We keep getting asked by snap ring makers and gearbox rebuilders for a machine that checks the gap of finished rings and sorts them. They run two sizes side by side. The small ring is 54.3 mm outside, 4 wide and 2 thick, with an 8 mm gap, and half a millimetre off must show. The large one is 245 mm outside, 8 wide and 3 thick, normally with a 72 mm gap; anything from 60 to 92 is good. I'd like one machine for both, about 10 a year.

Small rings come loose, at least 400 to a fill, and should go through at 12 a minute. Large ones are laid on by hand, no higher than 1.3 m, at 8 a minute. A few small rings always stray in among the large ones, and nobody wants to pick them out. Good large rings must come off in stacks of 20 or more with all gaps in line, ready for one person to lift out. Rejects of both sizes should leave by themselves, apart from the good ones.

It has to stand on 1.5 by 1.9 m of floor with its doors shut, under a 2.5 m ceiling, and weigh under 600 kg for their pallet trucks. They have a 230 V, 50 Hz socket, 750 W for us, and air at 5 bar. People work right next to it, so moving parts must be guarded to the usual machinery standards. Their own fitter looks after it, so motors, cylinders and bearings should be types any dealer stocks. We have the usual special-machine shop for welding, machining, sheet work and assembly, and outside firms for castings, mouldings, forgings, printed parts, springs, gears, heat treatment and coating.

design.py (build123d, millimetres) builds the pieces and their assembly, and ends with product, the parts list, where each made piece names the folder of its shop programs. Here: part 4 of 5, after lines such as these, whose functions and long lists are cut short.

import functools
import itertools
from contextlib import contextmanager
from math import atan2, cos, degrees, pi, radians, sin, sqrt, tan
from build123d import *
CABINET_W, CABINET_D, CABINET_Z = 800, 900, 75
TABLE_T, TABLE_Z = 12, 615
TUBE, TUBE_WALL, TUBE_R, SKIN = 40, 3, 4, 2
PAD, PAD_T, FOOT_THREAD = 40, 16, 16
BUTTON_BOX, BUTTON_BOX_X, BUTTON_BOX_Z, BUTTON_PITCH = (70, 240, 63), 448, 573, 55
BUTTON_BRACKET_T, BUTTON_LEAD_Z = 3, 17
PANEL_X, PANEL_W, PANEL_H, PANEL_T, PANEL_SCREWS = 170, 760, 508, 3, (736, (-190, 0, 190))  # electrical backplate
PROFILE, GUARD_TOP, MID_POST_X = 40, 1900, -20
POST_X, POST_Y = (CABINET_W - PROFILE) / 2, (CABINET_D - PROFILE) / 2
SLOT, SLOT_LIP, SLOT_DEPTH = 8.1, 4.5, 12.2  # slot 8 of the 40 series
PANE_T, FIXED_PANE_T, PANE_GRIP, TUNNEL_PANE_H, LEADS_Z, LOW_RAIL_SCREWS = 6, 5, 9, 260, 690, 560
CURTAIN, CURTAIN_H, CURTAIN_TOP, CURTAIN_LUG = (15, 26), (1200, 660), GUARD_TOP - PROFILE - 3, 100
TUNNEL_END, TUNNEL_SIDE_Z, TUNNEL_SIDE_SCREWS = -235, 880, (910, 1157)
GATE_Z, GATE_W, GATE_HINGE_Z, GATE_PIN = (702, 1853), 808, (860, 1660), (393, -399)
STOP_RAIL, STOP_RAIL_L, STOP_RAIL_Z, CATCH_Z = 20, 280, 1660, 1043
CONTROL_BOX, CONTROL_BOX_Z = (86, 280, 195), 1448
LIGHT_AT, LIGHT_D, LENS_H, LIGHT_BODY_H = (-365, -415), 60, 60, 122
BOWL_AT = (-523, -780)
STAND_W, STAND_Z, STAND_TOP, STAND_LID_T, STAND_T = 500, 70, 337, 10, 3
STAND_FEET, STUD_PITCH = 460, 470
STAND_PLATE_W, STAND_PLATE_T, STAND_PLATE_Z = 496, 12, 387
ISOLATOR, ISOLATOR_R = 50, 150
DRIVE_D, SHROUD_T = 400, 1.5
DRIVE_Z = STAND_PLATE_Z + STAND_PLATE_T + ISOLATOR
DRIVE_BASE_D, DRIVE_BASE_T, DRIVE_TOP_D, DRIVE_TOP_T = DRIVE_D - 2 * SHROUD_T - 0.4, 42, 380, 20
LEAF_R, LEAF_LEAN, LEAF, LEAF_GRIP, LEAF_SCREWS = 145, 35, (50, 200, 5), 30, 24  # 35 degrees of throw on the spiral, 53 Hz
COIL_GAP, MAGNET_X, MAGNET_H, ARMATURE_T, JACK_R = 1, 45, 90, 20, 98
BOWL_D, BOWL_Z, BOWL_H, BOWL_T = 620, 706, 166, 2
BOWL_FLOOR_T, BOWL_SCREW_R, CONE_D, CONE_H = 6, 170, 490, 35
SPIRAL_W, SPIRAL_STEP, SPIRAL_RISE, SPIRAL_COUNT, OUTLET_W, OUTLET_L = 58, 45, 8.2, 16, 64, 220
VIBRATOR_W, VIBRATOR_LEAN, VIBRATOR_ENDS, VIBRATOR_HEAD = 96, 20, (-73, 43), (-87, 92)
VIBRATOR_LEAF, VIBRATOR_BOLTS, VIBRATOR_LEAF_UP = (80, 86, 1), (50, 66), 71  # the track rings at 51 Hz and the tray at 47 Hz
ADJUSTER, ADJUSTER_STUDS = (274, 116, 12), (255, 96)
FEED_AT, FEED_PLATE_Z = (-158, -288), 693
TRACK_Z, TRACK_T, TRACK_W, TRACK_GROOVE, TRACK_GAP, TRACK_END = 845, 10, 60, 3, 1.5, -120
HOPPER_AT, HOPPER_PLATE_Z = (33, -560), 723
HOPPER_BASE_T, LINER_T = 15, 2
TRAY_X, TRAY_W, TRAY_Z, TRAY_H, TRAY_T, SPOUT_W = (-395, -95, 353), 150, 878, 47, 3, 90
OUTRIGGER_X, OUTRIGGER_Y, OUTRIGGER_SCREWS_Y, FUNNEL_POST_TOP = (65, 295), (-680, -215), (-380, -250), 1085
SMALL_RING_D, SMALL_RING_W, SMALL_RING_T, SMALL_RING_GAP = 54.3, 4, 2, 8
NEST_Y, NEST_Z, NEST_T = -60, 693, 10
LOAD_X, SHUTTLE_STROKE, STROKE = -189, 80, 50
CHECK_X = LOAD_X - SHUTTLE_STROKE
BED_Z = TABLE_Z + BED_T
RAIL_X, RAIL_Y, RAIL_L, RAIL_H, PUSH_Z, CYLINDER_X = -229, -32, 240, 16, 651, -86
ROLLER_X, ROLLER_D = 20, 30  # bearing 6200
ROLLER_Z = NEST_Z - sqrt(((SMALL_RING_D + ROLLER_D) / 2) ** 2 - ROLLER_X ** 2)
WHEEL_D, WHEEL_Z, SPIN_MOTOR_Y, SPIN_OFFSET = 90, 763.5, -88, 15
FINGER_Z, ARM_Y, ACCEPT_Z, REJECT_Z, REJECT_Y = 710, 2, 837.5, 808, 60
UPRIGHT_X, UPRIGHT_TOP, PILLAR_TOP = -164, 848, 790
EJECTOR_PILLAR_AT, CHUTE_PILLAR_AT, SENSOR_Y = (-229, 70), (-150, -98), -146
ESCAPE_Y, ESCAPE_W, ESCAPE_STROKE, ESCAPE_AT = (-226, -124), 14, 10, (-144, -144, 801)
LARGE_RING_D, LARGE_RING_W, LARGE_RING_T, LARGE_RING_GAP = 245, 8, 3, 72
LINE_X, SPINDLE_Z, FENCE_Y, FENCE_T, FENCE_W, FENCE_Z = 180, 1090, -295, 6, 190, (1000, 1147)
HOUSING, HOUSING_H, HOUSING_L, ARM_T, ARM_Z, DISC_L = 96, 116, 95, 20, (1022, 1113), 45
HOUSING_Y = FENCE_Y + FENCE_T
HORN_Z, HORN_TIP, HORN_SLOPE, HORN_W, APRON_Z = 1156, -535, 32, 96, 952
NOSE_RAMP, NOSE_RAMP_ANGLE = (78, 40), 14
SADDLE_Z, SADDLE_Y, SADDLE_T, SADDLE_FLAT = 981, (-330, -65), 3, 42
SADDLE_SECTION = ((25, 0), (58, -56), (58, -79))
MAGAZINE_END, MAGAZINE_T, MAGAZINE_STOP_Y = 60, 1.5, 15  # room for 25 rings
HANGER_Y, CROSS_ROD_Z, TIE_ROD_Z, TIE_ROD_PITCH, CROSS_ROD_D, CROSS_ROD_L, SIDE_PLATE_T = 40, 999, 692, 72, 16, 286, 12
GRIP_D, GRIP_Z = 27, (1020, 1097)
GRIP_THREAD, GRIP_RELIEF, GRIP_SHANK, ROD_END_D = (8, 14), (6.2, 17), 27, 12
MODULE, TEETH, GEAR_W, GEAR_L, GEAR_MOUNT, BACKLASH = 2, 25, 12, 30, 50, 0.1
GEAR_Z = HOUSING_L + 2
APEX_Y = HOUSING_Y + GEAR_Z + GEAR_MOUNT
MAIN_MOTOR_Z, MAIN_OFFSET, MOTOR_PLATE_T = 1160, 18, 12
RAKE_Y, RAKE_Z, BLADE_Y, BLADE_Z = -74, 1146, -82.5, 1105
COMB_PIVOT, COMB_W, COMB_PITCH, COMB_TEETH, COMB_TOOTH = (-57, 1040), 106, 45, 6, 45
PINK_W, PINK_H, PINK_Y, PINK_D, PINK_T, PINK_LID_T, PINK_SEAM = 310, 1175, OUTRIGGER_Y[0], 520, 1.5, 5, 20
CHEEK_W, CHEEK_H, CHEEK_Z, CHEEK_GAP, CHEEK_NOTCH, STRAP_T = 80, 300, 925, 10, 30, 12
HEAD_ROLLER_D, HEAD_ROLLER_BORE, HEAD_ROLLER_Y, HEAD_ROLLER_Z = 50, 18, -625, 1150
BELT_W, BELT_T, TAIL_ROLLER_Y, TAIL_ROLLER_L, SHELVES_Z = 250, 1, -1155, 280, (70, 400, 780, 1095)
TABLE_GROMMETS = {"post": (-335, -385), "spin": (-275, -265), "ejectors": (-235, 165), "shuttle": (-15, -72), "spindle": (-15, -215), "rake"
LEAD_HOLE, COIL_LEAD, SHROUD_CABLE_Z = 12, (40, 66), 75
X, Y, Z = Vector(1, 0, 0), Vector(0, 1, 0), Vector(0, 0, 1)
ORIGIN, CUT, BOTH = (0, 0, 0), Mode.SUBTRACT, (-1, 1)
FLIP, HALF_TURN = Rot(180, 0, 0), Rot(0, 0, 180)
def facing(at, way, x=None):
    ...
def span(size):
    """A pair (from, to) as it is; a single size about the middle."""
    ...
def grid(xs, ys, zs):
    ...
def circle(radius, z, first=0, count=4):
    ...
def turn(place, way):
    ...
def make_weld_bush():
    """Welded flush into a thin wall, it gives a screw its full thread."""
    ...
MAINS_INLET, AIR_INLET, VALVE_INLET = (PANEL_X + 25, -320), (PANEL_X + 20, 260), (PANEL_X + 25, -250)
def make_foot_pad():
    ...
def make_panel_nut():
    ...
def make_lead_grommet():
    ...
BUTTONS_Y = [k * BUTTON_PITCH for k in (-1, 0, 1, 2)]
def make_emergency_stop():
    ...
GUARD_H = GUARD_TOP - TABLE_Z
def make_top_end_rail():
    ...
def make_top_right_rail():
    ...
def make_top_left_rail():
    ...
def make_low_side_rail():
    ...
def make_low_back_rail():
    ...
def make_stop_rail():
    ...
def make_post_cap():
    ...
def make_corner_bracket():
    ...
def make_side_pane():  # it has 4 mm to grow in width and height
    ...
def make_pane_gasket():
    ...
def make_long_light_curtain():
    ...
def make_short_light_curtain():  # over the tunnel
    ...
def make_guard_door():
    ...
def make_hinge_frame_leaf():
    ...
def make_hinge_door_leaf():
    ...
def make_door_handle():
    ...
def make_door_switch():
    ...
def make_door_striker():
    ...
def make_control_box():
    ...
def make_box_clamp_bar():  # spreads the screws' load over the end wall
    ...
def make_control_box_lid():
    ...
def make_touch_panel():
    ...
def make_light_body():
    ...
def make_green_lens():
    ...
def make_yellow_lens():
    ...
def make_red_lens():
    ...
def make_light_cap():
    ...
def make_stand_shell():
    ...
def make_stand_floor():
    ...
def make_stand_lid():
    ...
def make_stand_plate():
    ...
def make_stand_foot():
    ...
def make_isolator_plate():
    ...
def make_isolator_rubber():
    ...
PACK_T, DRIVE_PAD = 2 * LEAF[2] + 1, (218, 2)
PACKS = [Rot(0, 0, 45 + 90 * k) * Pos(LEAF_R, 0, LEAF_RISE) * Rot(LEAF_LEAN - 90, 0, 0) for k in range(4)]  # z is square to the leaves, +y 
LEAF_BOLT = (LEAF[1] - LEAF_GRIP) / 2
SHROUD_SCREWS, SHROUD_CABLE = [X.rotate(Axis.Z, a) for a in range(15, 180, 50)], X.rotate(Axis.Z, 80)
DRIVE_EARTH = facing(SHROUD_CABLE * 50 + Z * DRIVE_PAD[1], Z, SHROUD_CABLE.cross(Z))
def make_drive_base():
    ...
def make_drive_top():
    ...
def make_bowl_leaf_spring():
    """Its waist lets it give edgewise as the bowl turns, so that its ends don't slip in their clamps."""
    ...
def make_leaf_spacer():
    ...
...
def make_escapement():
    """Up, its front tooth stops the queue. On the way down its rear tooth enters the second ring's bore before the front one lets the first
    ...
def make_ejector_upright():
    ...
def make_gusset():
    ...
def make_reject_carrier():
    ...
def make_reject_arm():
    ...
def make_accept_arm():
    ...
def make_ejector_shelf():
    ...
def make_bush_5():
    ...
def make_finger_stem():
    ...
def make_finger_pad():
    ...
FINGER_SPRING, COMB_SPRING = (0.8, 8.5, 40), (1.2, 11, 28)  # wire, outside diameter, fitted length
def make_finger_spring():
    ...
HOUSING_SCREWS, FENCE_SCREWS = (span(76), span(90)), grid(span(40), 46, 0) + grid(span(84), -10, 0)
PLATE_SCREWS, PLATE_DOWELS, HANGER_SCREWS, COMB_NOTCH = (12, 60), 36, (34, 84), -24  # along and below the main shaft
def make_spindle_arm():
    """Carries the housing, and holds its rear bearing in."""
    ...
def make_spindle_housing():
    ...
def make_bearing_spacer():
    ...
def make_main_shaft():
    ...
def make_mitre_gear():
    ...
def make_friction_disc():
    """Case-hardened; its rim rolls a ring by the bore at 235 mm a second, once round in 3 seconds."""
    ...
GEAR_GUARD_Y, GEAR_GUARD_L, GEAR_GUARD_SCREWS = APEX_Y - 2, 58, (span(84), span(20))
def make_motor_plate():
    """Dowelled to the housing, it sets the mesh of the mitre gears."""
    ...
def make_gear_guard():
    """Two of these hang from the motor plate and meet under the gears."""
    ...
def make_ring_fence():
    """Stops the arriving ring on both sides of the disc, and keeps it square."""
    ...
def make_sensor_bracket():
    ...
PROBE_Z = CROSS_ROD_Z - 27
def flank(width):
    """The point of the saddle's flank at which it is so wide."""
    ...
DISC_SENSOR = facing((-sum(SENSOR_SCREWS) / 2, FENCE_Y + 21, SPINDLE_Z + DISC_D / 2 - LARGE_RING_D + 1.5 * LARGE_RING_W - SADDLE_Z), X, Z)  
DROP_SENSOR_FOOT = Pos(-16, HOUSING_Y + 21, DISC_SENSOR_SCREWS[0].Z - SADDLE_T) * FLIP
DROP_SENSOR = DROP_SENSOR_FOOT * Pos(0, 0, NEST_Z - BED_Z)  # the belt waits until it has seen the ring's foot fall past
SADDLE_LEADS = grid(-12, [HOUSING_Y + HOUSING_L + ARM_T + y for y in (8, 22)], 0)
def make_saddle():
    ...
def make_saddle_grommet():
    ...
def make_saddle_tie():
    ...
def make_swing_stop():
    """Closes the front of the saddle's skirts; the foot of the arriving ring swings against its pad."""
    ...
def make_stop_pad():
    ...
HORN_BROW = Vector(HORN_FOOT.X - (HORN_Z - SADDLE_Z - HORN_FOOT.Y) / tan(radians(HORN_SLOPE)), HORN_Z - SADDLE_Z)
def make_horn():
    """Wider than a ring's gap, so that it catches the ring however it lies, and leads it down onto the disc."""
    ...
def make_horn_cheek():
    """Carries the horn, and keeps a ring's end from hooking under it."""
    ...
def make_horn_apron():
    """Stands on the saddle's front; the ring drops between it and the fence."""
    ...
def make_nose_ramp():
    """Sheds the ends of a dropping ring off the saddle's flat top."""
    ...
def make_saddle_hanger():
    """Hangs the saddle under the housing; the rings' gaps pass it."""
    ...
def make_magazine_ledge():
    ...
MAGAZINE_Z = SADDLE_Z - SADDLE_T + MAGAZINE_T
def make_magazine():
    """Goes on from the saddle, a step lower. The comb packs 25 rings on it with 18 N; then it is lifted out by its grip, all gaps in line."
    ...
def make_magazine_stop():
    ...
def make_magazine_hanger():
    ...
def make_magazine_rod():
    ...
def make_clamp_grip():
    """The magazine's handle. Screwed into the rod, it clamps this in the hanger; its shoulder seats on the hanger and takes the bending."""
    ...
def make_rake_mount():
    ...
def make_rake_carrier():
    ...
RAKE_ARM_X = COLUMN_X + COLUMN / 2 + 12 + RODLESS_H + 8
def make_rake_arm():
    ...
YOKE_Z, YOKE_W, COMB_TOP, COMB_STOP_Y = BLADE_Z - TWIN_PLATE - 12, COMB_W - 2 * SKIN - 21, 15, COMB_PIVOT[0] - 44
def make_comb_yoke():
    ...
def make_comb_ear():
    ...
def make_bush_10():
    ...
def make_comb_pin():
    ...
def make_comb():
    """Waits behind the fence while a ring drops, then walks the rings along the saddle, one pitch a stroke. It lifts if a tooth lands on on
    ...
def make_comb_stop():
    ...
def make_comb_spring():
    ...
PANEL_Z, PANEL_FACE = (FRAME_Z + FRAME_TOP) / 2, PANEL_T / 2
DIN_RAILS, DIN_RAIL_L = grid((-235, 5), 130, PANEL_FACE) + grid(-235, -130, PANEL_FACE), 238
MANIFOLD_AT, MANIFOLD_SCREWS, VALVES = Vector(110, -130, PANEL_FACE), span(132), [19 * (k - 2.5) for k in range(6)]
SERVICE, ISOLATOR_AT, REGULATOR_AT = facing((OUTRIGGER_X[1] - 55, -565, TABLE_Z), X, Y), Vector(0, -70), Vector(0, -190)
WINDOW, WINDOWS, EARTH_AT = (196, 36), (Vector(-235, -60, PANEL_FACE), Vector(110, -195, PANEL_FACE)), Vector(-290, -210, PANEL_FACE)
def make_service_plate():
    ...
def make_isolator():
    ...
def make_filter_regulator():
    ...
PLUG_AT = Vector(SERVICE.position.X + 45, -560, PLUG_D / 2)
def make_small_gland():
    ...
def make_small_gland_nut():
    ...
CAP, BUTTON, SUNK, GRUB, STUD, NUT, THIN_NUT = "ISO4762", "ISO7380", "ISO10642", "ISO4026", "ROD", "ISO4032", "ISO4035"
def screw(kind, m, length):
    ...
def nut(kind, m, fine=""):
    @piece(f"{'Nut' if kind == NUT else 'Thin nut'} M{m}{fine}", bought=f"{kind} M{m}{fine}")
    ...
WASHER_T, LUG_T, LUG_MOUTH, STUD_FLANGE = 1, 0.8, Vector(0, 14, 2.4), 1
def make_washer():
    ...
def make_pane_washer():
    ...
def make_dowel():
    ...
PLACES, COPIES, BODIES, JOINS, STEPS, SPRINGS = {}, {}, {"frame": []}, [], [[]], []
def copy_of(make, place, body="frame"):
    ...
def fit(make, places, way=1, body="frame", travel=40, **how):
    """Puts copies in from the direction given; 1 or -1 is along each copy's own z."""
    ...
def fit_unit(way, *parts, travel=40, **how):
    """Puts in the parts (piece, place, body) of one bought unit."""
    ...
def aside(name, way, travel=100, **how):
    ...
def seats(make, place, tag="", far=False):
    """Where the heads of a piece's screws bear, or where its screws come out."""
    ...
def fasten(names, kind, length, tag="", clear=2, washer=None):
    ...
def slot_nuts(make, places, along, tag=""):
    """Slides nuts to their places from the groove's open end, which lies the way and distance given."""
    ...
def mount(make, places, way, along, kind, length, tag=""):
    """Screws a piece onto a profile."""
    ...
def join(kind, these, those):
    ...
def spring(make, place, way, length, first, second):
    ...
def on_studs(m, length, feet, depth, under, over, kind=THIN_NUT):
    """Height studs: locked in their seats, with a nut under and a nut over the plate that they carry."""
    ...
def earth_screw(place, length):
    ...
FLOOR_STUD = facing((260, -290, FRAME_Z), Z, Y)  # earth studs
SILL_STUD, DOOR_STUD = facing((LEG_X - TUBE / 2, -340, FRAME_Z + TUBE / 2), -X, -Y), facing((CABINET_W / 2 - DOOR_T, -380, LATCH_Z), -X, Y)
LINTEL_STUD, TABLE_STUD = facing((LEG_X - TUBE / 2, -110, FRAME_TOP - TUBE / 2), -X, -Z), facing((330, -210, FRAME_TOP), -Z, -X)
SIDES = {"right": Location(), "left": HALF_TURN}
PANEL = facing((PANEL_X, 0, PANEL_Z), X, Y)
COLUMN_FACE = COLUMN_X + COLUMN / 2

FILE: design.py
def build_vibrator(place, body):
    """Builds a linear vibrator on its adjuster plate; the bar and head belong to the body named."""
    with aside(f"{body} vibrator", Z):
        fit(make_vibrator_weight, place)
        fasten(fit(make_vibrator_magnet, place * Pos(0, 0, WEIGHT_TOP)), CAP, 12)
        leaves = fit(make_vibrator_leaf_spring, [place * seat for seat in LEAF_SEATS])
        with aside(f"{body} bar", turn(place, Y)):
            bar = fit(make_vibrator_bar, place, body=body)
            fit(make_vibrator_armature, place * Pos(ARMATURE_X, 0, BAR_Z), -1, body)
            fasten(bar, CAP, 25)
        for leaf, seat, side in zip(leaves, LEAF_SEATS, BOTH):
            ends = [place * seat * Pos(0, end * side * VIBRATOR_BOLTS[1] / 2, VIBRATOR_LEAF[2]) for end in BOTH]
            for end, holder in zip(ends, ("frame", body)):
                fasten(fit(make_vibrator_clamp, end, body=holder), BUTTON, 16)
            SPRINGS.append({"copy": leaf, "from": ["frame", ends[0].position], "to": [body, ends[1].position]})
        fit(make_vibrator_foot, place, -1)
        fasten(fit(make_adjuster_plate, place, -1), SUNK, 40)
        fasten(fit(make_vibrator_head, place, body=body), CAP, 25)
        for side, make in zip(BOTH, (make_vibrator_hood, make_vibrator_cover)):
            cover = fit(make, place, turn(place, Y * side), travel=110)
            fasten(cover, BUTTON, 8)
            join("snap", cover, fit(make_lead_grommet, place * facing((COIL_LEAD[0], side * (VIBRATOR_W / 2 + SKIN), COIL_LEAD[1]), Y * side)))


FEED = Pos(*FEED_AT, FEED_PLATE_Z + ADJUSTER[2]) * Rot(0, 0, -90)
HOPPER = Pos(*HOPPER_AT, HOPPER_PLATE_Z + ADJUSTER[2])
PUSHER = facing((CYLINDER_X, RAIL_Y, PUSH_Z), -X, -Y)
ACCEPT = facing((CHECK_X, ARM_Y + 10 + TWIN_PLATE, ACCEPT_Z), -Y, X)
REJECT = facing((UPRIGHT_X, REJECT_Y, REJECT_Z), -X, Y)
RAKE = facing((COLUMN_FACE + 12, RAKE_Y, RAKE_Z), X, Y)
BLADE = facing((LINE_X, BLADE_Y, BLADE_Z), -Z, -X)
SPIN = facing((CHECK_X, SPIN_MOTOR_Y, WHEEL_Z + SPIN_OFFSET), Y, -X)
MAIN = facing((LINE_X, APEX_Y - MAIN_OFFSET, MAIN_MOTOR_Z), -Z, -X)
SPINDLE = facing((LINE_X, HOUSING_Y, SPINDLE_Z), Y, -X)
SADDLE = Pos(LINE_X, 0, SADDLE_Z)
ESCAPE = facing(ESCAPE_AT, Z, Y)
PROBE = facing((LINE_X - CROSS_ROD_L / 2, HANGER_Y, PROBE_Z), -Z, Y)  # senses the magazine's rod
ESCAPE_SWITCH = Pos(0, ESCAPE_BODY[1] / 2 - 2, -27)
TWIN_PORTS = [facing((TWIN_BODY[0] / 2, 0, z), X, Y) for z in (-20, -92)]
TWIN_SWITCHES = [Pos(0, TWIN_BODY[1] / 2 - 2, z) for z in (-36, -36 - STROKE)]
RODLESS_PORTS = [facing(((STROKE + SLIDER_L) / 2 + RODLESS_END, y, 22), X, Z) for y in span(24)]
RODLESS_SWITCHES = [facing((x, RODLESS_W / 2 + 4, RODLESS_H / 2), X, Z) for x in span(STROKE)]
ROUND_PORTS = [facing((0, 15, z), Y, X) for z in (-ROUND_CAP / 2, ROUND_CAP / 2 - ROUND_LENGTH)]
ROUND_SWITCHES = [Pos(0, 0, z) for z in (-32, -32 - SHUTTLE_STROKE)]


def fit_twin_rod(place, way, fixed, moving):
    body, _ = fit_unit(way, (make_twin_rod_body, place, fixed), (make_twin_rod_slide, place, moving))
    fasten([body], CAP, 30)
    fit(make_small_throttle, [place * p for p in TWIN_PORTS], body=fixed, travel=6)
    join("clamp", fit(make_reed_switch, [place * p for p in TWIN_SWITCHES], way, fixed), [body])


def fit_rodless(place, at, moving):
    frame, _ = fit_unit(turn(place, Z), (make_rodless_frame, place), (make_rodless_slider, place * Pos(at, 0), moving))
    fit(make_small_throttle, [place * p for p in RODLESS_PORTS], travel=6)
    join("clamp", fit(make_reed_switch, [place * p for p in RODLESS_SWITCHES], turn(place, Y), travel=6), [frame])


def fit_finger(make, x, body):
    """An ejector arm with its sprung finger."""
    arm, stem = fit(make, (x, ARM_Y, FINGER_Z), -Y, body), facing((x, ARM_Y - FINGER_SPRING[2], FINGER_Z), Y)
    join("press", fit(make_bush_5, facing((x, ARM_Y, FINGER_Z), Y), -Y, body, 12), arm)
    fit(make_finger_stem, stem, body=f"{body} finger", travel=60)
    spring(make_finger_spring, facing((x, ARM_Y, FINGER_Z), -Y), -Y, FINGER_SPRING[2], body, f"{body} finger")
    fit(make_finger_pad, stem, -Y, f"{body} finger")
    return arm


def build_small_station():
    with aside("small station", Z):
        bed = fit(make_station_bed, (0, 0, TABLE_Z))
        rail, carriage = fit_unit(Z, (make_guide_rail, Pos(RAIL_X, RAIL_Y, BED_Z)), (make_guide_carriage, Pos(CHECK_X, RAIL_Y, BED_Z), "shuttle"))
        heads = seats(make_guide_rail, COPIES[rail][1])
        STEPS[-1].append({"put": [copy_of(screw(CAP, 3, 12), p) for p in heads[:3]], "from": Z, "travel": 20, "aside": {carriage: X * SHUTTLE_STROKE}})
        fit(screw(CAP, 3, 12), heads[3:])
        with aside("shuttle", Z):
            nest = fit(make_nest, (CHECK_X, NEST_Y, NEST_Z), body="shuttle")
            join("glue", fit(make_nest_magnet, [facing(p + (CHECK_X, NEST_Y + MAGNET_COVER, NEST_Z), Y) for p in NEST_MAGNETS], Y, "shuttle"), nest)
            for x, roller in zip(span(2 * ROLLER_X), ("left roller", "right roller")):
                at = facing((CHECK_X + x, NEST_Y - 6, ROLLER_Z), Y)
                inner, _ = fit_unit(-Y, (make_roller_inner_ring, at, "shuttle"), (make_roller_outer_ring, at, roller))
                join("press", fit(make_roller_pin, at, -Y, "shuttle"), [*nest, inner])
            shuttle = fit(make_shuttle_block, (CHECK_X, RAIL_Y, SHUTTLE_Z), Y, "shuttle")
            fasten(nest, SUNK, 16)
        fasten(shuttle, CAP, 20)
        fit(make_floating_joint, PUSHER * Pos(0, 0, SHUTTLE_STROKE + 38), X, "shuttle")
        fit(make_shuttle_stop, (STOP_X, RAIL_Y, BED_Z))
        fit(nut(THIN_NUT, 6), facing((STOP_X - 6, RAIL_Y, PUSH_Z), -X))
        fit(screw(CAP, 6, 30), facing((CHECK_X - 60, RAIL_Y, PUSH_Z), -X))
        with aside("shuttle cylinder", X):
            fit(make_cylinder_foot, (CYLINDER_X - 5, RAIL_Y, BED_Z))
            barrel, _ = fit_unit(X, (make_round_cylinder_barrel, PUSHER), (make_round_cylinder_rod, PUSHER * Pos(0, 0, SHUTTLE_STROKE), "shuttle"), travel=140)
            fit(make_panel_nut, PUSHER * Pos(0, 0, 10), travel=130)
            fit(nut(THIN_NUT, 10, "x1.25"), PUSHER * Pos(0, 0, SHUTTLE_STROKE + 33), body="shuttle")
            fit(make_large_throttle, [PUSHER * p for p in ROUND_PORTS])
            join("clamp", fit(make_clip_reed_switch, [PUSHER * p for p in ROUND_SWITCHES], Z), [barrel])
        fit(make_pillar, [Vector(*at, BED_Z) for at in (EJECTOR_PILLAR_AT, CHUTE_PILLAR_AT)])
        fasten(fit(make_drop_chute, CHUTE_AT, travel=130), BUTTON, 16)
        with aside("reject ejector", Y):
            upright = fit(make_ejector_upright, (UPRIGHT_X, REJECT_Y, BED_Z))
            fit(make_gusset, (UPRIGHT_X + 10, REJECT_Y, BED_Z), X)
            fasten(upright, SUNK, 20, "gusset")
            fit_rodless(REJECT, STROKE / 2, "reject")
            fasten(upright, CAP, 18, "cylinder")
            with aside("reject finger", -X):
                fit_finger(make_reject_arm, LOAD_X, "reject")
                carrier = fit(make_reject_carrier, (UPRIGHT_X - RODLESS_H, REJECT_Y + STROKE / 2, REJECT_Z), -X, "reject")
            fasten(carrier, SUNK, 16)
        fasten(bed, SUNK, 16, "stands")
        fasten(fit(make_ejector_shelf, (CHECK_X, EJECTOR_PILLAR_AT[1], PILLAR_TOP)), CAP, 40)
        fit_twin_rod(ACCEPT, Z, "frame", "accept")
        with aside("accept finger", Z):
            arm = fit_finger(make_accept_arm, CHECK_X, "accept")
        fasten(arm, SUNK, 16)
        with aside("spin drive", Z):
            portal, axle = fit(make_motor_portal, (CHECK_X, SPIN_MOTOR_Y, BED_Z)), SPIN * Pos(0, -SPIN_OFFSET)
            fit_unit(-Y, (make_spin_motor, SPIN), (make_spin_motor_shaft, axle, "spin wheel"))
            fasten(portal, SUNK, 20)
            fit(make_key_3x16, axle * facing((3.2, 0, 22), X, Z), body="spin wheel")
            wheel = fit(make_spin_wheel, axle * Pos(0, 0, PORTAL_T + 1), body="spin wheel")
            join("glue", fit(make_spin_tyre, axle * Pos(0, 0, PORTAL_T + 11), body="spin wheel"), wheel)
            fit(screw(GRUB, 4, 10), axle * facing((0, 15, PORTAL_T + 5.5), Y), body="spin wheel")
        fasten(bed, SUNK, 20, "portal")
        for place, make in zip(SENSORS, (make_laser_sensor, make_photoelectric_sensor)):
            with aside(make.title.lower(), turn(place, -Y), 12):
                bracket = fit(make_sensor_bracket, place * Pos(0, 0, BED_Z))
                fit(make, place * Pos(0, 0, NEST_Z), turn(place, X))
                fasten(bracket, CAP, 12, "sensor")
            fasten(bracket, BUTTON, 8, "bed")
    fasten(bed, CAP, 18, "table")
    with on_studs(10, 120, [Vector(*FEED_AT, TABLE_Z) + p for p in grid(span(ADJUSTER_STUDS[1]), span(ADJUSTER_STUDS[0]), 0)], TABLE_T, FEED_PLATE_Z, FEED.position.Z):
        build_vibrator(FEED, "track")
    with aside("escapement", Z):
        bracket = fit(make_escapement_bracket, ORIGIN)
        body, _ = fit_unit(-X, (make_escapement_cylinder, ESCAPE), (make_escapement_slide, ESCAPE * Pos(0, 0, ESCAPE_STROKE), "escapement"))
        fasten([body], CAP, 20)
        fit(make_small_throttle, [ESCAPE * p for p in ESCAPE_PORTS], travel=6)
        join("clamp", fit(make_reed_switch, ESCAPE * ESCAPE_SWITCH, -X), [body])
        fasten(fit(make_escapement, (LOAD_X, 0, TRACK_Z), body="escapement"), BUTTON, 8)
    fasten(bracket, BUTTON, 14)
    track = Pos(*FEED_AT, FEED.position.Z + HEAD_TOP)
    fasten(fit(make_feed_track, track, body="track", path=[Y * -8, X * -95, Z * 60]), SUNK, 16)
    fasten(fit(make_track_cover, track * Pos(0, 0, TRACK_T), -X, "track", 70), BUTTON, 8)


def build_rake():
    slot_nuts(make_rake_mount, (COLUMN_FACE, RAKE_Y, RAKE_Z), Z * 110, "column")
    with aside("rake", Z):
        plate = fit(make_rake_mount, (COLUMN_FACE, RAKE_Y, RAKE_Z))
        fit_rodless(RAKE, -STROKE / 2, "rake")
        fasten(plate, SUNK, 20, "cylinder")
        with aside("rake arm", X):
            carrier = fit(make_rake_carrier, (RAKE_ARM_X - 8, RAKE_Y - STROKE / 2, RAKE_Z), body="rake")
            fit(make_rake_arm, (LINE_X, RAKE_Y - STROKE / 2, RAKE_Z), X, "rake")
            fasten(carrier, SUNK, 20, "arm")
        fasten(carrier, CAP, 16, "slider")
        fit_twin_rod(BLADE, Y, "rake", "blade")
        fasten(fit(make_comb_yoke, (LINE_X, BLADE_Y, YOKE_Z), -Z, "blade"), CAP, 12)
        pivot = Pos(LINE_X, *COMB_PIVOT)
        for side in SIDES.values():
            ear = fit(make_comb_ear, pivot * side * Pos(YOKE_W / 2, 0), turn(side, X), "blade")
            fasten(ear, SUNK, 20)
            join("press", fit(make_bush_10, pivot * side * facing((YOKE_W / 2, 0, 0), X), body="blade"), ear)
            fit(make_comb_pin, pivot * side * facing((COMB_W / 2 - SKIN, 0, 0), -X), body="comb", travel=14)
        spring(make_comb_spring, facing((LINE_X, COMB_STOP_Y, YOKE_Z), -Z), -Z, COMB_SPRING[2], "blade", "comb")
        fasten(fit(make_comb, pivot, -Z, "comb"), BUTTON, 10)
        fit(make_comb_stop, facing((LINE_X, COMB_STOP_Y, YOKE_Z), -Z), body="blade")
    fasten(plate, CAP, 22, "column")

def build_spindle():
    shaft_at, axle, arm = SPINDLE * Rot(0, 0, 90), MAIN * Pos(0, MAIN_OFFSET) * Rot(0, 0, 90), (LINE_X, HOUSING_Y + HOUSING_L, SPINDLE_Z)

    def fit_gear(place, key_z, body):
        fit(make_key_5x25, place * facing((4.5, 0, key_z), X, Z), body=body, travel=10)
        fit(make_mitre_gear, place, body=body)
        fit(screw(GRUB, 5, 10), place * facing((0, 17.5, 9), Y), body=body, travel=12)

    slot_nuts(make_spindle_arm, arm, Z * 170, "column")
    with aside("spindle", Z, 200):
        housing = fit(make_spindle_housing, SPINDLE)
        with aside("main shaft", Y, 110):
            shaft = fit(make_main_shaft, shaft_at, body="main shaft")
            for z, way in ((4, -Y), (HOUSING_L - 19, Y)):
                inner, outer = fit_unit(way, (make_main_bearing_inner_ring, SPINDLE * Pos(0, 0, z), "main shaft"), (make_main_bearing_outer_ring, SPINDLE * Pos(0, 0, z)), travel=60)
                join("press", [inner, outer], shaft + housing)
                if way == -Y:
                    fit(make_bearing_spacer, SPINDLE * Pos(0, 0, 23), travel=110)
            fit_gear(shaft_at * Pos(0, 0, GEAR_Z), GEAR_L / 2, "main shaft")
        plate = fit(make_spindle_arm, arm, Y)
        fasten(plate, CAP, 25, "housing")
        fasten(fit(make_ring_fence, SPINDLE, -Y), SUNK, 16)
        fasten(fit(make_friction_disc, shaft_at * Pos(0, 0, -4 - DISC_L), -Y, "main shaft"), SUNK, 50)
        join("press", fit(make_dowel, [SPINDLE * facing((x, HOUSING_H / 2 - 9, PLATE_DOWELS), Y) for x in HOUSING_SCREWS[0]]), housing)
        with aside("main drive", Z):
            top = fit(make_motor_plate, (LINE_X, HOUSING_Y, MAIN_MOTOR_Z))
            motor, *_ = fit_unit(Z, (make_main_motor, MAIN), (make_main_motor_terminal_box, MAIN), (make_main_motor_shaft, axle, "motor gear"), travel=50)
            fasten([motor], CAP, 80)
            back = MAIN_MOTOR_Z - SPINDLE_Z - GEAR_MOUNT
            fit_gear(axle * Pos(0, 0, back), MAIN_KEY_Z - back, "motor gear")
        fasten(top, CAP, 16)
        fasten(fit(make_gear_guard, [Pos(LINE_X, GEAR_GUARD_Y, MAIN_MOTOR_Z) * side for side in SIDES.values()], Y, travel=70), BUTTON, 8)
    fasten(plate, CAP, 30, "column")


def build_saddle():
    with aside("saddle", -Y, 300):
        saddle = fit(make_saddle, SADDLE)
        under = fit(make_magazine_ledge, SADDLE * Pos(0, SADDLE_Y[1], -SADDLE_T), -Z, travel=90) + fit(make_saddle_tie, SADDLE * Pos(0, SADDLE_Y[1] - 20, SADDLE_SECTION[-1][1]), -Z)
        stop, apron = fit(make_swing_stop, SADDLE, -Z), fit(make_horn_apron, SADDLE, -Y)
        join("weld", saddle, under + stop + apron)
        ramp = Pos(SADDLE_FLAT / 2, 0) * Rot(0, -NOSE_RAMP_ANGLE, 0)
        join("weld", apron, fit(make_nose_ramp, [SADDLE * Pos(0, SADDLE_Y[0] + NOSE_RAMP[1] / 2) * side * ramp for side in SIDES.values()], Z))
        cheeks = fit(make_horn_cheek, [SADDLE * Pos(x, 0) for x in span(HORN_W - SKIN)], -Y)
        join("weld", apron, cheeks)
        join("weld", fit(make_horn, SADDLE), cheeks)
        join("glue", fit(make_stop_pad, SADDLE, -Y), stop)
        join("snap", saddle, fit(make_saddle_grommet, [SADDLE * Pos(p) for p in SADDLE_LEADS]))
        fit(make_photoelectric_sensor, SADDLE * DISC_SENSOR, -Z)
        fasten(stop, CAP, 12, clear=80)
        fit(make_saddle_hanger, SADDLE * Pos(0, HOUSING_Y + HOUSING_L / 2))
    fasten(saddle, CAP, 65, clear=80)
    with aside("drop sensor", -Z, 40):
        bracket = fit(make_sensor_bracket, SADDLE * DROP_SENSOR_FOOT)
        fit(make_photoelectric_sensor, SADDLE * DROP_SENSOR, X)
        fasten(bracket, CAP, 12, "sensor")
    fasten(bracket, BUTTON, 6, "bed")
    with aside("magazine", Z, path=[Z * 23, Y * 200]):
        at, inner = Pos(LINE_X, 0, MAGAZINE_Z), LARGE_RING_D / 2 - LARGE_RING_W
        magazine = fit(make_magazine, at)
        join("weld", magazine, fit(make_magazine_stop, at * Pos(0, MAGAZINE_STOP_Y)))
        fit(make_magazine_hanger, at * Pos(0, HANGER_Y))
        fasten(magazine, BUTTON, 12)
        bar = fit(make_magazine_rod, facing((LINE_X, HANGER_Y, CROSS_ROD_Z), X, Z), travel=180)
        fit(make_clamp_grip, (LINE_X, HANGER_Y, GRIP_Z[0] - GRIP_SHANK))
        seated = flank(LARGE_RING_GAP)[1] - sqrt(inner ** 2 - (LARGE_RING_GAP / 2) ** 2)
        join("rests", fit(make_large_snap_ring, at * facing((0, MAGAZINE_STOP_Y - LARGE_RING_T, seated), Y, -X), -Y, travel=100), magazine)
    join("rests", bar, ["Side plate-1", "Side plate-2"])


def build_bowl_feeder():
    at = lambda z: Pos(*BOWL_AT, z)
    around = lambda points, z: [Vector(*BOWL_AT, z) + p for p in points]
    with aside("bowl feeder", -Y):
        floor, feet = fit(make_stand_floor, at(STAND_Z)), grid(span(STAND_FEET), span(STAND_FEET), 0)
        shells = [fit(make_stand_shell, at(STAND_Z) * side, turn(side, -Y), travel=260)[0] for side in SIDES.values()]
        join("weld", floor, shells + fit(make_foot_pad, around(feet, STAND_Z), -Z))
        join("weld", fit(make_stand_lid, at(STAND_TOP)), shells)
        fit(nut(THIN_NUT, 16), around(feet, STAND_Z - PAD_T - 8), -Z)
        fit(make_stand_foot, around(feet, 0), -Z, travel=80)
        with on_studs(10, 100, around(grid(span(STUD_PITCH), span(STUD_PITCH), 0), STAND_TOP), STAND_LID_T, STAND_PLATE_Z, STAND_PLATE_Z + STAND_PLATE_T), aside("stand plate", Z):
            plate = fit(make_stand_plate, at(STAND_PLATE_Z))
            for p in around(circle(ISOLATOR_R, 0), DRIVE_Z - ISOLATOR):
                fit_unit(Z, (make_isolator_plate, Pos(p)), (make_isolator_rubber, Pos(p)), (make_isolator_plate, Pos(p + Z * ISOLATOR) * FLIP))
            fasten(plate, SUNK, 20)
        base, pad = at(DRIVE_Z + DRIVE_BASE_T), BOWL_Z - DRIVE_TOP_T - DRIVE_PAD[1]
        fasten(fit(make_drive_base, base), SUNK, 50)
        earth_screw(base * DRIVE_EARTH, 8)
        coils, magnets = pad - ARMATURE_T - COIL_GAP - MAGNET_H, grid(span(2 * MAGNET_X), 0, 0)
        with on_studs(12, 120, around(circle(JACK_R, 0), base.position.Z + DRIVE_PAD[1]), 19, coils - 12, coils, NUT):
            fit(make_magnet_plate, at(coils))
        fasten(fit(make_bowl_magnet, around(magnets, coils)), CAP, 16)
        with aside("drive top", Z):
            fit(make_drive_top, at(BOWL_Z - DRIVE_TOP_T) * FLIP, body="bowl")
            fasten(fit(make_bowl_armature, around(magnets, pad - ARMATURE_T), -Z, "bowl"), CAP, 25)
        for pack in (base * p for p in PACKS):
            out, ends = turn(pack, X), {"frame": pack * Pos(0, LEAF_BOLT), "bowl": pack * FLIP * Pos(0, LEAF_BOLT)}
            for leaf in fit(make_bowl_leaf_spring, [pack * Pos(0, 0, z) for z in (-PACK_T / 2, PACK_T / 2 - LEAF[2])], out, travel=90):
                SPRINGS.append({"copy": leaf, "from": ["frame", ends["frame"].position], "to": ["bowl", ends["bowl"].position]})
            for body, end in ends.items():
                fit(make_leaf_spacer, end * Pos(0, 0, LEAF[2] - PACK_T / 2), out, body, 90)
                fasten(fit(make_leaf_clamp, end * Pos(0, 0, PACK_T / 2), body=body), CAP, 35)
        with aside("shroud", Z, 260):
            shroud, gland = fit(make_drive_shroud, at(DRIVE_Z)), at(DRIVE_Z + SHROUD_CABLE_Z) * facing(SHROUD_CABLE * (DRIVE_D / 2), SHROUD_CABLE, Z)
            fit(make_small_gland, gland)
            fit(make_small_gland_nut, gland * Pos(0, 0, -SHROUD_T - 0.14) * FLIP)  # its flats bear on the hollow of the sheet
        fasten(shroud, BUTTON, 10)
        with aside("bowl", Z):
            floor, wall = fit(make_bowl_floor, at(BOWL_Z), body="bowl"), fit(make_bowl_wall, at(BOWL_Z), body="bowl")
            join("weld", floor, fit(make_spiral_ramp, at(BOWL_Z + BOWL_FLOOR_T) * Pos(BOWL_R - SPIRAL_W, -SPIRAL_RAMP[1]) * Rot(SPIRAL_RAMP_ANGLE, 180, 0), Z, "bowl", 170))
            slope = degrees(atan2(SPIRAL_RISE, 2 * (BOWL_R - SPIRAL_W) * sin(radians(SPIRAL_STEP / 2))))  # each joint is flush inside and steps down outside
            spiral = [at(TRACK_Z + 1.5 - (k + 0.5) * SPIRAL_RISE) * Rot(0, 0, -(k + 0.5) * SPIRAL_STEP) * Rot(slope, 0, 0) for k in reversed(range(SPIRAL_COUNT))]
            join("weld", wall, floor + [fit(make_spiral_segment, place, Z, "bowl", 170)[0] for place in spiral])
            join("weld", wall, fit(make_bowl_wiper, spiral[-2] * Pos(BOWL_R - 0.2, 0, 1.5 * SMALL_RING_T), Z, "bowl") + fit(make_bowl_outlet, at(BOWL_Z + OUTLET_Z) * Pos(BOWL_D / 2, 0), body="bowl"))
        fasten(floor, BUTTON, 20)
        for make in (make_cone_boss, make_bowl_cone):
            fit(make, at(BOWL_Z + BOWL_FLOOR_T), body="bowl")
        fit(screw(CAP, 12, 65), at(BOWL_Z + BOWL_FLOOR_T + CONE_H + CONE_T), body="bowl", travel=67)


def build_loader():
    deck, unit = TABLE_Z + PROFILE, Pos(LINE_X, PINK_Y)
    mount(make_hopper_base, (*HOPPER_AT, deck), Z, Y * -250, CAP, 25)
    mount(make_service_plate, SERVICE, -Z, Y * -200, BUTTON, 14)
    fit(make_funnel_post, grid(OUTRIGGER_X, OUTRIGGER_Y[0] + PROFILE / 2, deck))
    fasten(["Outrigger-1", "Outrigger-2"], CAP, 45)
    for make, at in ((make_isolator, ISOLATOR_AT), (make_filter_regulator, REGULATOR_AT)):
        fasten(fit(make, SERVICE * Pos(at)), BUTTON, 6)
    with on_studs(10, 100, [Vector(*HOPPER_AT, deck + HOPPER_BASE_T) + p for p in grid(*map(span, ADJUSTER_STUDS), 0)], HOPPER_BASE_T, HOPPER_PLATE_Z, HOPPER.position.Z):
        build_vibrator(HOPPER, "tray")
    fit(make_tray_spacer, HOPPER * Pos(0, 0, HEAD_TOP), body="tray")
    with aside("tray", Z):
        tray = fit(make_hopper_tray, (*HOPPER_AT, TRAY_Z), body="tray")
        join("weld", tray, fit(make_tray_spout, (TRAY_X[1], HOPPER_AT[1], TRAY_Z), -X, "tray"))
        join("glue", fit(make_tray_liner, (*HOPPER_AT, TRAY_Z + TRAY_T), body="tray"), tray)
    fasten(tray, SUNK, 20)
    mount(make_funnel, unit * Pos(0, PROFILE, FUNNEL_SCREWS_Z[0]), Y, Z * 140, BUTTON, 12)
    slot_nuts(make_loader_back, unit, Z * 390)
    with aside("loader", -Y):
        shell, wall = fit(make_loader_shell, unit), fit(make_loader_side, unit, X)
        shelves = fit(make_loader_shelf, [unit * Pos(0, 0, z) for z in SHELVES_Z], Y, travel=PINK_D)
        stays = seats(make_loader_shell, unit, "bush") + seats(make_loader_side, unit, "bush")
        join("weld", shell, wall + shelves)
        join("weld", wall, shelves)
        join("weld", shell + wall, fit(make_weld_bush, stays))
        join("weld", fit(make_stop_bracket, LOADER_STOP, -Z), shelves[-1:])
        back = fit(make_loader_back, unit, Y)
        join("weld", shell, back + fit(make_loader_top, unit * Pos(0, 0, PINK_H)))
        join("snap", back, fit(make_lead_grommet, [unit * facing(p, Y) for p in LOADER_LEADS]))
        fit(make_emergency_stop, LOADER_STOP, travel=60)
        fit(make_panel_nut, LOADER_STOP * Pos(0, 0, -3) * FLIP, path=[X * -60, Z * -80])
        axle, tail = (facing((LINE_X, y, HEAD_ROLLER_Z), X) for y in (HEAD_ROLLER_Y, TAIL_ROLLER_Y))
        fit_unit(Y, (make_motor_roller_axle, tail), (make_motor_roller_tube, tail, "tail roller"), path=[Z * -6, Y * PINK_D])
        fit(screw(BUTTON, 8, 16), [tail * end * Pos(0, 0, PINK_W / 2) for end in (Location(), FLIP)], travel=18)
        for side, make in zip(BOTH, (make_left_cheek, make_right_cheek)):
            strap = fit(make_cheek_strap, unit * Pos(side * AXLE_L / 2, sum(STRAP_SCREWS_Y) / 2, PINK_H) * Rot(0, 0, 90 - 90 * side))
            fasten(strap, SUNK, 20, "top")
            with aside(make.title.lower(), X * side):
                plate = fit(make, unit * Pos(side * AXLE_L / 2, 0, CHEEK_Z))
                if side > 0:
                    join("weld", plate, fit(make_cheek_cover, COPIES[plate[0]][1], Y))
            fasten(strap, SUNK, 20, "cheek")
            fit(nut(NUT, 5), [seat * Pos(0, 0, -SKIN) * FLIP for seat in seats(make_cheek_strap, COPIES[strap[0]][1], "cheek", far=True)])
        fit(make_cheek_spacer, stays, Y)
        for name in ("Left cheek-1", "Right cheek-1"):
            fasten([name], CAP, 22, clear=CHEEK_W)
        with aside("head roller", Y):
            roller = fit(make_head_roller, axle, body="head roller")
            join("press", fit(make_bush_16, [axle * end * Pos(0, 0, AXLE_L / 2 - 10.5) for end in (Location(), FLIP)], body="head roller"), roller)
            fit(make_roller_axle, axle, travel=AXLE_L)
        fit(screw(BUTTON, 8, 16), [axle * end * Pos(0, 0, AXLE_L / 2 + SKIN) for end in (Location(), FLIP)], travel=18)
        fit(make_loader_belt, (LINE_X, (HEAD_ROLLER_Y + TAIL_ROLLER_Y) / 2, HEAD_ROLLER_Z), in_place="threaded")
    fasten(back, BUTTON, 12, clear=200)
    screen = facing((MID_POST_X + PROFILE / 2, -POST_Y, TUNNEL_SIDE_Z), X, Y)
    slot_nuts(make_tunnel_side, screen, DOWN_POST)
    fasten(fit(make_tunnel_side, screen, Z, travel=320), BUTTON, 16, washer=make_pane_washer)
    slot_nuts(make_corner_bracket, ROOF_STAY, DOWN_POST, "post")
    fit(make_corner_bracket, ROOF_STAY, -X)
    fit(screw(BUTTON, 6, 14), seats(make_corner_bracket, ROOF_STAY, "post"), path=[X * -50, Z * 300])
    roof = fit(make_tunnel_roof, unit * Pos(0, 0, ROOF_Z), path=[Y * -12, Z * 60])
    fasten(roof, BUTTON, 12)
    fasten(roof, BUTTON, 16, "stay", washer=make_pane_washer)
    fit(nut(THIN_NUT, 6), seats(make_corner_bracket, ROOF_STAY, "rail"), path=[Z * -8, X * -40, Y * 215, Z * 300])


BOX_AT, DOWN_POST = (-CABINET_W / 2, -CABINET_D / 2, CONTROL_BOX_Z), Z * GUARD_H


def curtain_pair(posts, y, beside, height):
    return [facing((x - side * PROFILE / 2, y, CURTAIN_TOP - height / 2), (X * -side).cross(beside), X * -side) for x, side in zip(posts, BOTH)]


CURTAINS = {
    make_long_light_curtain: curtain_pair((-POST_X, MID_POST_X), -POST_Y, Y, CURTAIN_H[0]) + curtain_pair(span(2 * POST_X), POST_Y, Y, CURTAIN_H[0]),
    make_short_light_curtain: curtain_pair((MID_POST_X, POST_X), -POST_Y, -Y, CURTAIN_H[1]),
}


def curtain_nuts(level):
    """The nuts of all lower (-1) or upper (1) lugs."""
    for make, places in CURTAINS.items():
        for place in places:
            slot_nuts(make, place, DOWN_POST, level * round(turn(place, Z).Z))


def build_guard():
    low, high, inside = TABLE_Z + PROFILE / 2, GUARD_TOP - PROFILE / 2, POST_X - PROFILE / 2
    fasten(fit(make_low_side_rail, [facing((x, 0, low), Y, Z) for x in span(2 * POST_X)], Z)[:1], CAP, 35)
    fasten(fit(make_low_side_rail, facing((POST_X, 0, low + PROFILE), Y, Z), Z), CAP, 75)  # the door swings a hand above the buttons
    corner, top = (inside, POST_Y, TABLE_Z + PROFILE), DOWN_POST
    with aside("low back rail", Z):
        rail = fit(make_low_back_rail, facing((0, POST_Y, low), X, Z), Z)
        slot_nuts(make_corner_bracket, corner, X * PROFILE, "rail")
    fasten(rail, CAP, 35)
    fasten(mount(make_corner_bracket, corner, -X, top, BUTTON, 14, "post"), BUTTON, 14, "rail")
    curtain_nuts(-1)
    mount(make_door_switch, (inside, POST_Y, CATCH_Z), -X, top, CAP, 16)
    mount(make_stop_rail, facing((inside - STOP_RAIL / 2, POST_Y, STOP_RAIL_Z), Y, X), -X, top, BUTTON, 30)
    hinges = [Pos(*GATE_PIN, z) for z in GATE_HINGE_Z]
    slot_nuts(make_hinge_frame_leaf, hinges, top)
    fasten([fit_unit(Y, (make_hinge_frame_leaf, p), (make_hinge_door_leaf, p, "guard door"))[0] for p in hinges], BUTTON, 16)
    door = fit(make_guard_door, facing((inside, 0, GATE_Z[0]), X, Y), Z, "guard door", 1240)
    fasten(door, BUTTON, 14, "hinges", washer=make_washer)
    fit(make_door_handle, facing((inside + PANE_T, GATE_W / 2 - 20, CATCH_Z), X, Y), body="guard door")
    fasten(fit(make_door_striker, facing((inside, GATE_W / 2 - 20, CATCH_Z), X, Y), -Y, "guard door"), BUTTON, 16)
    slot_nuts(make_control_box, BOX_AT, top)
    fit(make_control_box, BOX_AT, -Y)
    fasten(fit(make_box_clamp_bar, BOX_AT, -X), CAP, 18)
    lid = fit(make_control_box_lid, BOX_AT, -X)
    fasten(lid, SUNK, 16)
    join("snap", fit(make_touch_panel, Pos(BOX_AT) * Pos(0, -CONTROL_BOX[1] / 2), -X), lid)
    for post, side in (("Short post-1", HALF_TURN), ("Short post-2", Location())):
        join("snap", fit(make_pane_gasket, Pos(-POST_X, 0, TABLE_Z + PROFILE) * side * Pos(0, POST_Y - PROFILE / 2), turn(side, -Y)), [post])
    curtain_nuts(1)
    for make, places in CURTAINS.items():
        for place in places:
            stick = fit(make, place, turn(place, X))
            for side in BOTH:
                fasten(stick, BUTTON, 12, side, clear=12)
    join("clamp", fit(make_side_pane, facing((-POST_X, 0, TABLE_Z + PROFILE - SLOT_DEPTH), X, Y), Z, travel=1240), ["Pane gasket-1", "Pane gasket-2"])
    for name, make, place, length in (("front", make_top_end_rail, facing((0, -POST_Y, high), X, Z), 2 * POST_X), ("back", make_top_end_rail, facing((0, POST_Y, high), X, Z), 2 * POST_X),
                                      ("right", make_top_right_rail, facing((POST_X, 0, high), Y, Z), 2 * POST_Y)):
        with aside(f"{name} top rail", Z):
            fit(make, place)
            fit(screw(BUTTON, 8, 20), [place * end * Pos(0, 0, (length - PROFILE) / 2 + SLOT_LIP) for end in (Location(), FLIP)])
    fasten(["Top end rail-1"], CAP, 45)
    light = Pos(*LIGHT_AT, GUARD_TOP)
    slot_nuts(make_light_body, light, X * -PROFILE, "end")
    rail = fit(make_top_left_rail, facing((-POST_X, 0, high), Y, Z), Y, travel=CABINET_D)
    slot_nuts(make_light_body, light, Y * -80, "side")
    fasten(rail, CAP, 45)
    join("press", fit(make_post_cap, grid(POST_X, span(2 * POST_Y), GUARD_TOP)), ["Tall post-1", "Tall post-2"])
    tiers = [(make, light * Pos(0, 0, LIGHT_BODY_H + k * LENS_H)) for k, make in enumerate((make_green_lens, make_yellow_lens, make_red_lens, make_light_cap))]
    body, *_ = fit_unit(Z, (make_light_body, light), *tiers)
    for tag in ("side", "end"):
        fasten([body], CAP, 16, tag)


def load_rings():
    hanging = HORN_Z - sqrt((LARGE_RING_D / 2 - LARGE_RING_W) ** 2 - (HORN_W / 2) ** 2)
    join("rests", fit(make_large_snap_ring, facing((LINE_X, HORN_BROW.X - 12, hanging), Y, X), path=[Y * -165]), ["Horn-1"])
    fit(make_small_snap_ring, facing((CHECK_X, NEST_Y, NEST_Z), -Y, Z), body="shuttle", path=[Y * -55, X * -70, Z * 400, X * 100])


def placed(make):
    return [place * make() for place in PLACES[make.title]]


# Cables and air tubes

POWER, SIGNAL, AIR, EARTH = "light grey plastic", "white plastic", "#e4eef4 plastic", "#9ccc1e plastic"
TWIN_LEAD = 1.5  # each of a reed switch's two cores
TERMINAL_X, TERMINAL_Z, TERMINAL_PITCH = PANEL_X + 25, [PANEL_Z + DIN_RAILS[2].Y + z for z in span(56)], 6.7


def cable(d, finish, *corners, riding=0, on="rake"):
    """Straight runs between corners that are rounded to four diameters; so many of the first corners ride on a moving body."""
    points = [Vector(p) for p in corners]
    ways, through = [(b - a).normalized() for a, b in zip(points, points[1:])], []
    for k, (p, a, b) in enumerate(zip(points, [ways[0], *ways], [*ways, ways[-1]])):
        body, reach = on if k < riding else "frame", 4 * d * (a - b).length / (a + b).length
        through += [[body, p - a * reach, a], [body, p + b * reach, b]] if reach > 1 else [[body, p, (a + b).normalized()]]
    return {"d": d, "finish": finish, "through": through}


def lead(place, at, *moves):
    """Corners from a point of a placed piece, by one move after the other."""
    return list(itertools.accumulate(map(Vector, moves), initial=(place * Pos(at)).position))


CURTAIN_LEAD_Z = CURTAIN_TOP - CURTAIN_H[0] + 60
BOWL_LEAD = Pos(*BOWL_AT, DRIVE_Z + SHROUD_CABLE_Z) * Pos(SHROUD_CABLE * 150)

def field_runs():
    """For each grommet of the table: diameter, kind, corners above the table, and how many of these ride on the rake."""
    post, coil, outlet, stick = Pos(-POST_X, -POST_Y), grid(COIL_LEAD[0], span(60), COIL_LEAD[1]), (18, 0, 10), Vector(0, PROFILE / 2 + CURTAIN[1], CURTAIN_LEAD_Z)
    pane, (belt, stop) = Vector(TABLE_GROMMETS["hopper"][0], -CABINET_D / 2, LEADS_Z), (p + (LINE_X, PINK_Y) for p in LOADER_LEADS)
    from_loader = lambda p, off: [p + Y * 20, (p.X, p.Y + 20, LEADS_Z + 60), (p.X, p.Y + 52, LEADS_Z + off), (pane.X + off, p.Y + 52, LEADS_Z + off), pane + (off, 0, off)]
    over_comb = (-36, 0, 50), X * -92
    return {
        "post": [(7, SIGNAL, lead(post, (0, -80, CONTROL_BOX_Z - 68.8), Z * -50, (0, 67, -67), Z * -520, (0, -42, -60), (36, 0, -36), Y * 50), 0),
                 (4, SIGNAL, lead(post, (23, 23, GUARD_TOP), Z * -12, (0, 32, -22), (-10, 0, -40), Z * -1130, (17, 0, -25), Z * -20), 0),
                 (4, SIGNAL, lead(post, stick + X * 12, Y * 25, (20, 0, -25), Z * -50), 0),  # both pass under the light curtain's lowest beam
                 (6, POWER, lead(BOWL_LEAD, (0, -117.7, 106), Y * 117.7, Z * -106, SHROUD_CABLE * 100, (140, 40, 0), Z * 115), 0)],
        "spin": [(6, POWER, lead(SPIN, (0, -20, -129), Y * -8), 0),
                 (5, POWER, lead(FEED, coil[0], X * -50, Z * -115), 0),
                 (TWIN_LEAD, SIGNAL, lead(ESCAPE * ESCAPE_SWITCH, (0, 2, 0), X * -20, Z * -44), 0),
                 (3, SIGNAL, lead(SENSORS[0], (0, -10, NEST_Z - 15), Y * -12, (-20, -40, -35)), 0)],
        "spindle": [(7, POWER, lead(MAIN, (0, 80, -101), Y * 30, (-203, 0, -62)), 0),
                    *((4, AIR, lead(ESCAPE * p, outlet, X * 30, (25, -45, 0)), 0) for p in ESCAPE_PORTS),
                    (3, SIGNAL, [*lead(SADDLE * DISC_SENSOR, (0, -10, -18.5)), *lead(SADDLE, SADDLE_LEADS[0] + Z * DISC_SENSOR.position.Z, Z * 130, *over_comb, Z * -65, Y * -44)], 0),
                    (3, SIGNAL, [*lead(SADDLE * DROP_SENSOR, (0, -10, -15)), *lead(SADDLE, SADDLE_LEADS[1] + Z * (DROP_SENSOR.position.Z + 15), Z * 180, *over_comb, Z * -80, Y * -54)], 0)],
        "shuttle": [*((6, AIR, lead(PUSHER * p, (23, 0, 12), Y * -26), 0) for p in ROUND_PORTS),
                    *((TWIN_LEAD, SIGNAL, lead(PUSHER * p, (0, 15.4, 11 * side), X * -14 * side, (0, -30, -15)), 0) for p, side in zip(ROUND_SWITCHES, BOTH)),
                    (3, SIGNAL, lead(SENSORS[1], (0, -10, NEST_Z - 15), X * 40), 0)],
        "hopper": [(4, SIGNAL, [*lead(LOADER_STOP, (0, 0, -54)), (stop.X, LOADER_STOP.position.Y, stop.Z), *from_loader(stop, -6)], 0),
                   (4, SIGNAL, lead(Pos(MID_POST_X, -POST_Y), stick - X * 12, Y * 25, (20, 0, -25)), 0),
                   (5, POWER, [*lead(HOPPER, coil[1], Y * 50, Z * -70), pane - Y * 28, pane + Y * 5], 0),
                   (5, SIGNAL, [*lead(Pos(LINE_X, TAIL_ROLLER_Y, HEAD_ROLLER_Z), (-TAIL_ROLLER_L / 2 - 7, 10, 0), Y * 40, (0, 60, belt.Z - HEAD_ROLLER_Z)), belt - Y * 80, *from_loader(belt, 6)], 0)],
        "ejectors": [*((4, AIR, lead(ACCEPT * p, outlet, Z * up), 0) for p, up in zip(TWIN_PORTS, (38, 28))),
                     *((4, AIR, lead(REJECT * p, outlet, X * -out, Z * -down), 0) for p, out, down in zip(RODLESS_PORTS, (72, 64), (150, 116))),
                     *((TWIN_LEAD, SIGNAL, lead(ACCEPT * p, (0, 2, 0), Z * up), 0) for p, up in zip(TWIN_SWITCHES, (19, 13))),
                     *((TWIN_LEAD, SIGNAL, lead(REJECT * p, (0, -2, 0), Z * -down), 0) for p, down in zip(RODLESS_SWITCHES, (40, 35)))],
        "rake": [*((4, AIR, lead(RAKE * p, outlet, X * out, Y * 35, X * -(out + 70), Z * -down), 0) for p, out, down in zip(RODLESS_PORTS, (20, 28), (75, 108))),
                 *((4, AIR, lead(BLADE * p, outlet, Y * 20, Z * rise, Y * 36, (-130, 70, 0), Z * -40), 4) for p, rise in zip(TWIN_PORTS, (60, 34))),
                 *((TWIN_LEAD, SIGNAL, lead(BLADE * p, (0, 2, 0), Y * out, Z * rise, Y * 50, (-160, 70, 0), Z * -40), 4) for p, out, rise in zip(TWIN_SWITCHES, (20, 14), (54, 14))),
                 (TWIN_LEAD, SIGNAL, lead(RAKE * RODLESS_SWITCHES[0], (2, 0, 0), Z * 10, X * -40, Y * 90, Z * -105), 0),
                 (TWIN_LEAD, SIGNAL, lead(RAKE * RODLESS_SWITCHES[1], (0, 0, 11), Y * 60, X * -60, Z * -105), 0),
                 (3, SIGNAL, lead(PROBE, (0, 14, 16), Z * -25, Y * 70), 0)],
    }


def cables():
    runs, window = [], [(PANEL * Pos(p)).position for p in WINDOWS]
    terminals = (window[0].Y + TERMINAL_PITCH * (k + 0.5) for k in range(-14, 14))
    fittings = ((PANEL * Pos(MANIFOLD_AT + Vector(x, 8 * side, 64)), side) for x in VALVES for side in BOTH)

    def to_terminal(z):
        y = next(terminals)
        return (100, y, z), (100, y, window[0].Z), (TERMINAL_X, y, window[0].Z), (TERMINAL_X, y, TERMINAL_Z[1])

    def to_valve(z):
        place, side = next(fittings)
        (x, y, top), low = place.position, window[1].Z - 5 * side
        return (100 - 5 * side, y, z), (100 - 5 * side, y, low), (x + 35 + 5 * side, y, low), (x + 35 + 5 * side, y, top), (x, y, top)

    def to_floor(z, at, *moves):
        corners = lead(SERVICE, at, *moves)
        return *corners, (corners[-1].X, corners[-1].Y, z)

    for level, (name, leads) in enumerate(field_runs().items()):
        for (d, finish, corners, riding), offset in zip(leads, circle(8.5, 0, 180, len(leads))):
            x, y, z = Vector(*TABLE_GROMMETS[name], 548 - 9 * level) + offset
            last = corners[-1]
            dip = sqrt(max((8 * d) ** 2 - (x - last.X) ** 2 - (y - last.Y) ** 2, 0))  # a short step sideways is taken on the slant
            way = [Vector(p) for p in (*corners, (x, y, last.Z - dip), (x, y, z), *(to_valve if finish == AIR else to_terminal)(z))]
            cores = [Vector(0.5, 0.5, 0.5) * side for side in BOTH] if d == TWIN_LEAD else [Vector()]
            runs += [cable(d, finish, *(p + core for p in way), riding=riding) for core in cores]

    hole, gate, lug = BUTTON_BOX_Z + BUTTON_LEAD_Z, Vector(TABLE_GROMMETS["door"]), LUG_MOUTH + Z * (STUD_FLANGE + LUG_T)
    strap = *lead(DOOR_STUD, lug, Z * -20, (-17, -10, -45)), *reversed(lead(SILL_STUD, lug, Z * 30, (14, 0, 45)))
    supply, = lead(PANEL, MANIFOLD_AT + (88, -16, 11))
    (front_left, mid_left, back_left, back_right), (mid_right, front_right), plug = *CURTAINS.values(), PROFILE / 2 + 6
    link = lambda stick: [(p.X, p.Y, CURTAIN_TOP - 2) for p in lead(stick, (0, plug, 0), turn(stick, X * 14))]
    under = lambda x, y, z: [(x, y, z), (TERMINAL_X, y, z), (TERMINAL_X, y, TERMINAL_Z[0])]
    runs += [
        cable(7, SIGNAL, (5.5 - BUTTON_BOX_X, 0, hole), (-320, 0, hole), (0, 0, 556), *to_terminal(556)),
        cable(7, SIGNAL, (BUTTON_BOX_X - 5.5, 0, hole), (325, 0, hole), (325, 0, 148), *under(325, -160, 148)),
        *(cable(2, SIGNAL, *((side * Pos(p + Y * y)).position for y in (9, BUTTON_PITCH - 9))) for p in grid(BUTTON_BOX_X, BUTTONS_Y[:-1], (hole + 8, hole + 20)) for side in SIDES.values()),
        cable(6, POWER, *grid([BOWL_AT[0] + x for x in span(2 * MAGNET_X - 68)], BOWL_AT[1], DRIVE_Z + SHROUD_CABLE_Z + 106)),
        cable(4, SIGNAL, (354, 400, CATCH_Z - 21), (354, 400, 645), gate + Z * 645, gate + Z * 136, *under(gate.X, -180, 136)),
        cable(4, SIGNAL, *lead(back_right, (0, plug, back_right.position.Z - CURTAIN_LEAD_Z), X * -33, Y * -116), gate + (-8, 0, 124), *under(gate.X - 8, -200, 124)),
        *(cable(3, SIGNAL, *link(a), *reversed(link(b))) for a, b in ((front_left, back_left), (front_right, back_right))),
        cable(3, SIGNAL, *link(mid_left), *grid([MID_POST_X + x for x in span(PROFILE + 28)], -POST_Y - 56, CURTAIN_TOP - 2), *reversed(link(mid_right))),
        cable(9, POWER, *to_floor(PLUG_AT.Z, ISOLATOR_AT + (52, 0, 45), Y * 38), PLUG_AT),
        cable(9, POWER, *to_floor(9, ISOLATOR_AT + (-52, 0, 45), Y * -38, Z * -300, (-60, 0, -120)), (*MAINS_INLET, 9), (*MAINS_INLET, TERMINAL_Z[0])),
        cable(6, SIGNAL, *to_floor(25, REGULATOR_AT + (22, -20, 14)), (*VALVE_INLET, 25), (*VALVE_INLET, TERMINAL_Z[0])),
        cable(3, EARTH, *lead(PANEL, EARTH_AT + LUG_MOUTH + Z * LUG_T, Z * 9, (20, 0, 20), Z * 9)),
        cable(3, EARTH, *under(*lead(FLOOR_STUD, lug)[0])),
        cable(3, EARTH, *lead(Pos(*BOWL_AT, DRIVE_Z + DRIVE_BASE_T) * DRIVE_EARTH, LUG_MOUTH + Z * LUG_T, SHROUD_CABLE * 50), *(BOWL_LEAD.position + SHROUD_CABLE * out for out in (15, 42))),
        cable(3, EARTH, *lead(TABLE_STUD, lug, Y * 18), *reversed(lead(LINTEL_STUD, lug, Y * -18))),
        *(cable(3, EARTH, *((side * Pos(p)).position for p in strap), riding=3, on=f"{name} door") for name, side in SIDES.items()),
        cable(8, AIR, *to_floor(12, REGULATOR_AT + (56, 0, 28), Y * 34), (*AIR_INLET, 12), (*AIR_INLET, CABINET_Z - 24)),
        cable(8, AIR, (*AIR_INLET, CABINET_Z + 10), (*AIR_INLET, supply.Z), supply),
    ]
    for d, finish, x, level, (y0, z0), (y1, z1) in PANEL_WIRES:
        runs.append(cable(d, finish, *((PANEL * Pos(y, z, x)).position for y, z in [(y0, z0), *([(y0, level), (y1, level)] if y0 != y1 else []), (y1, z1)])))
    return runs
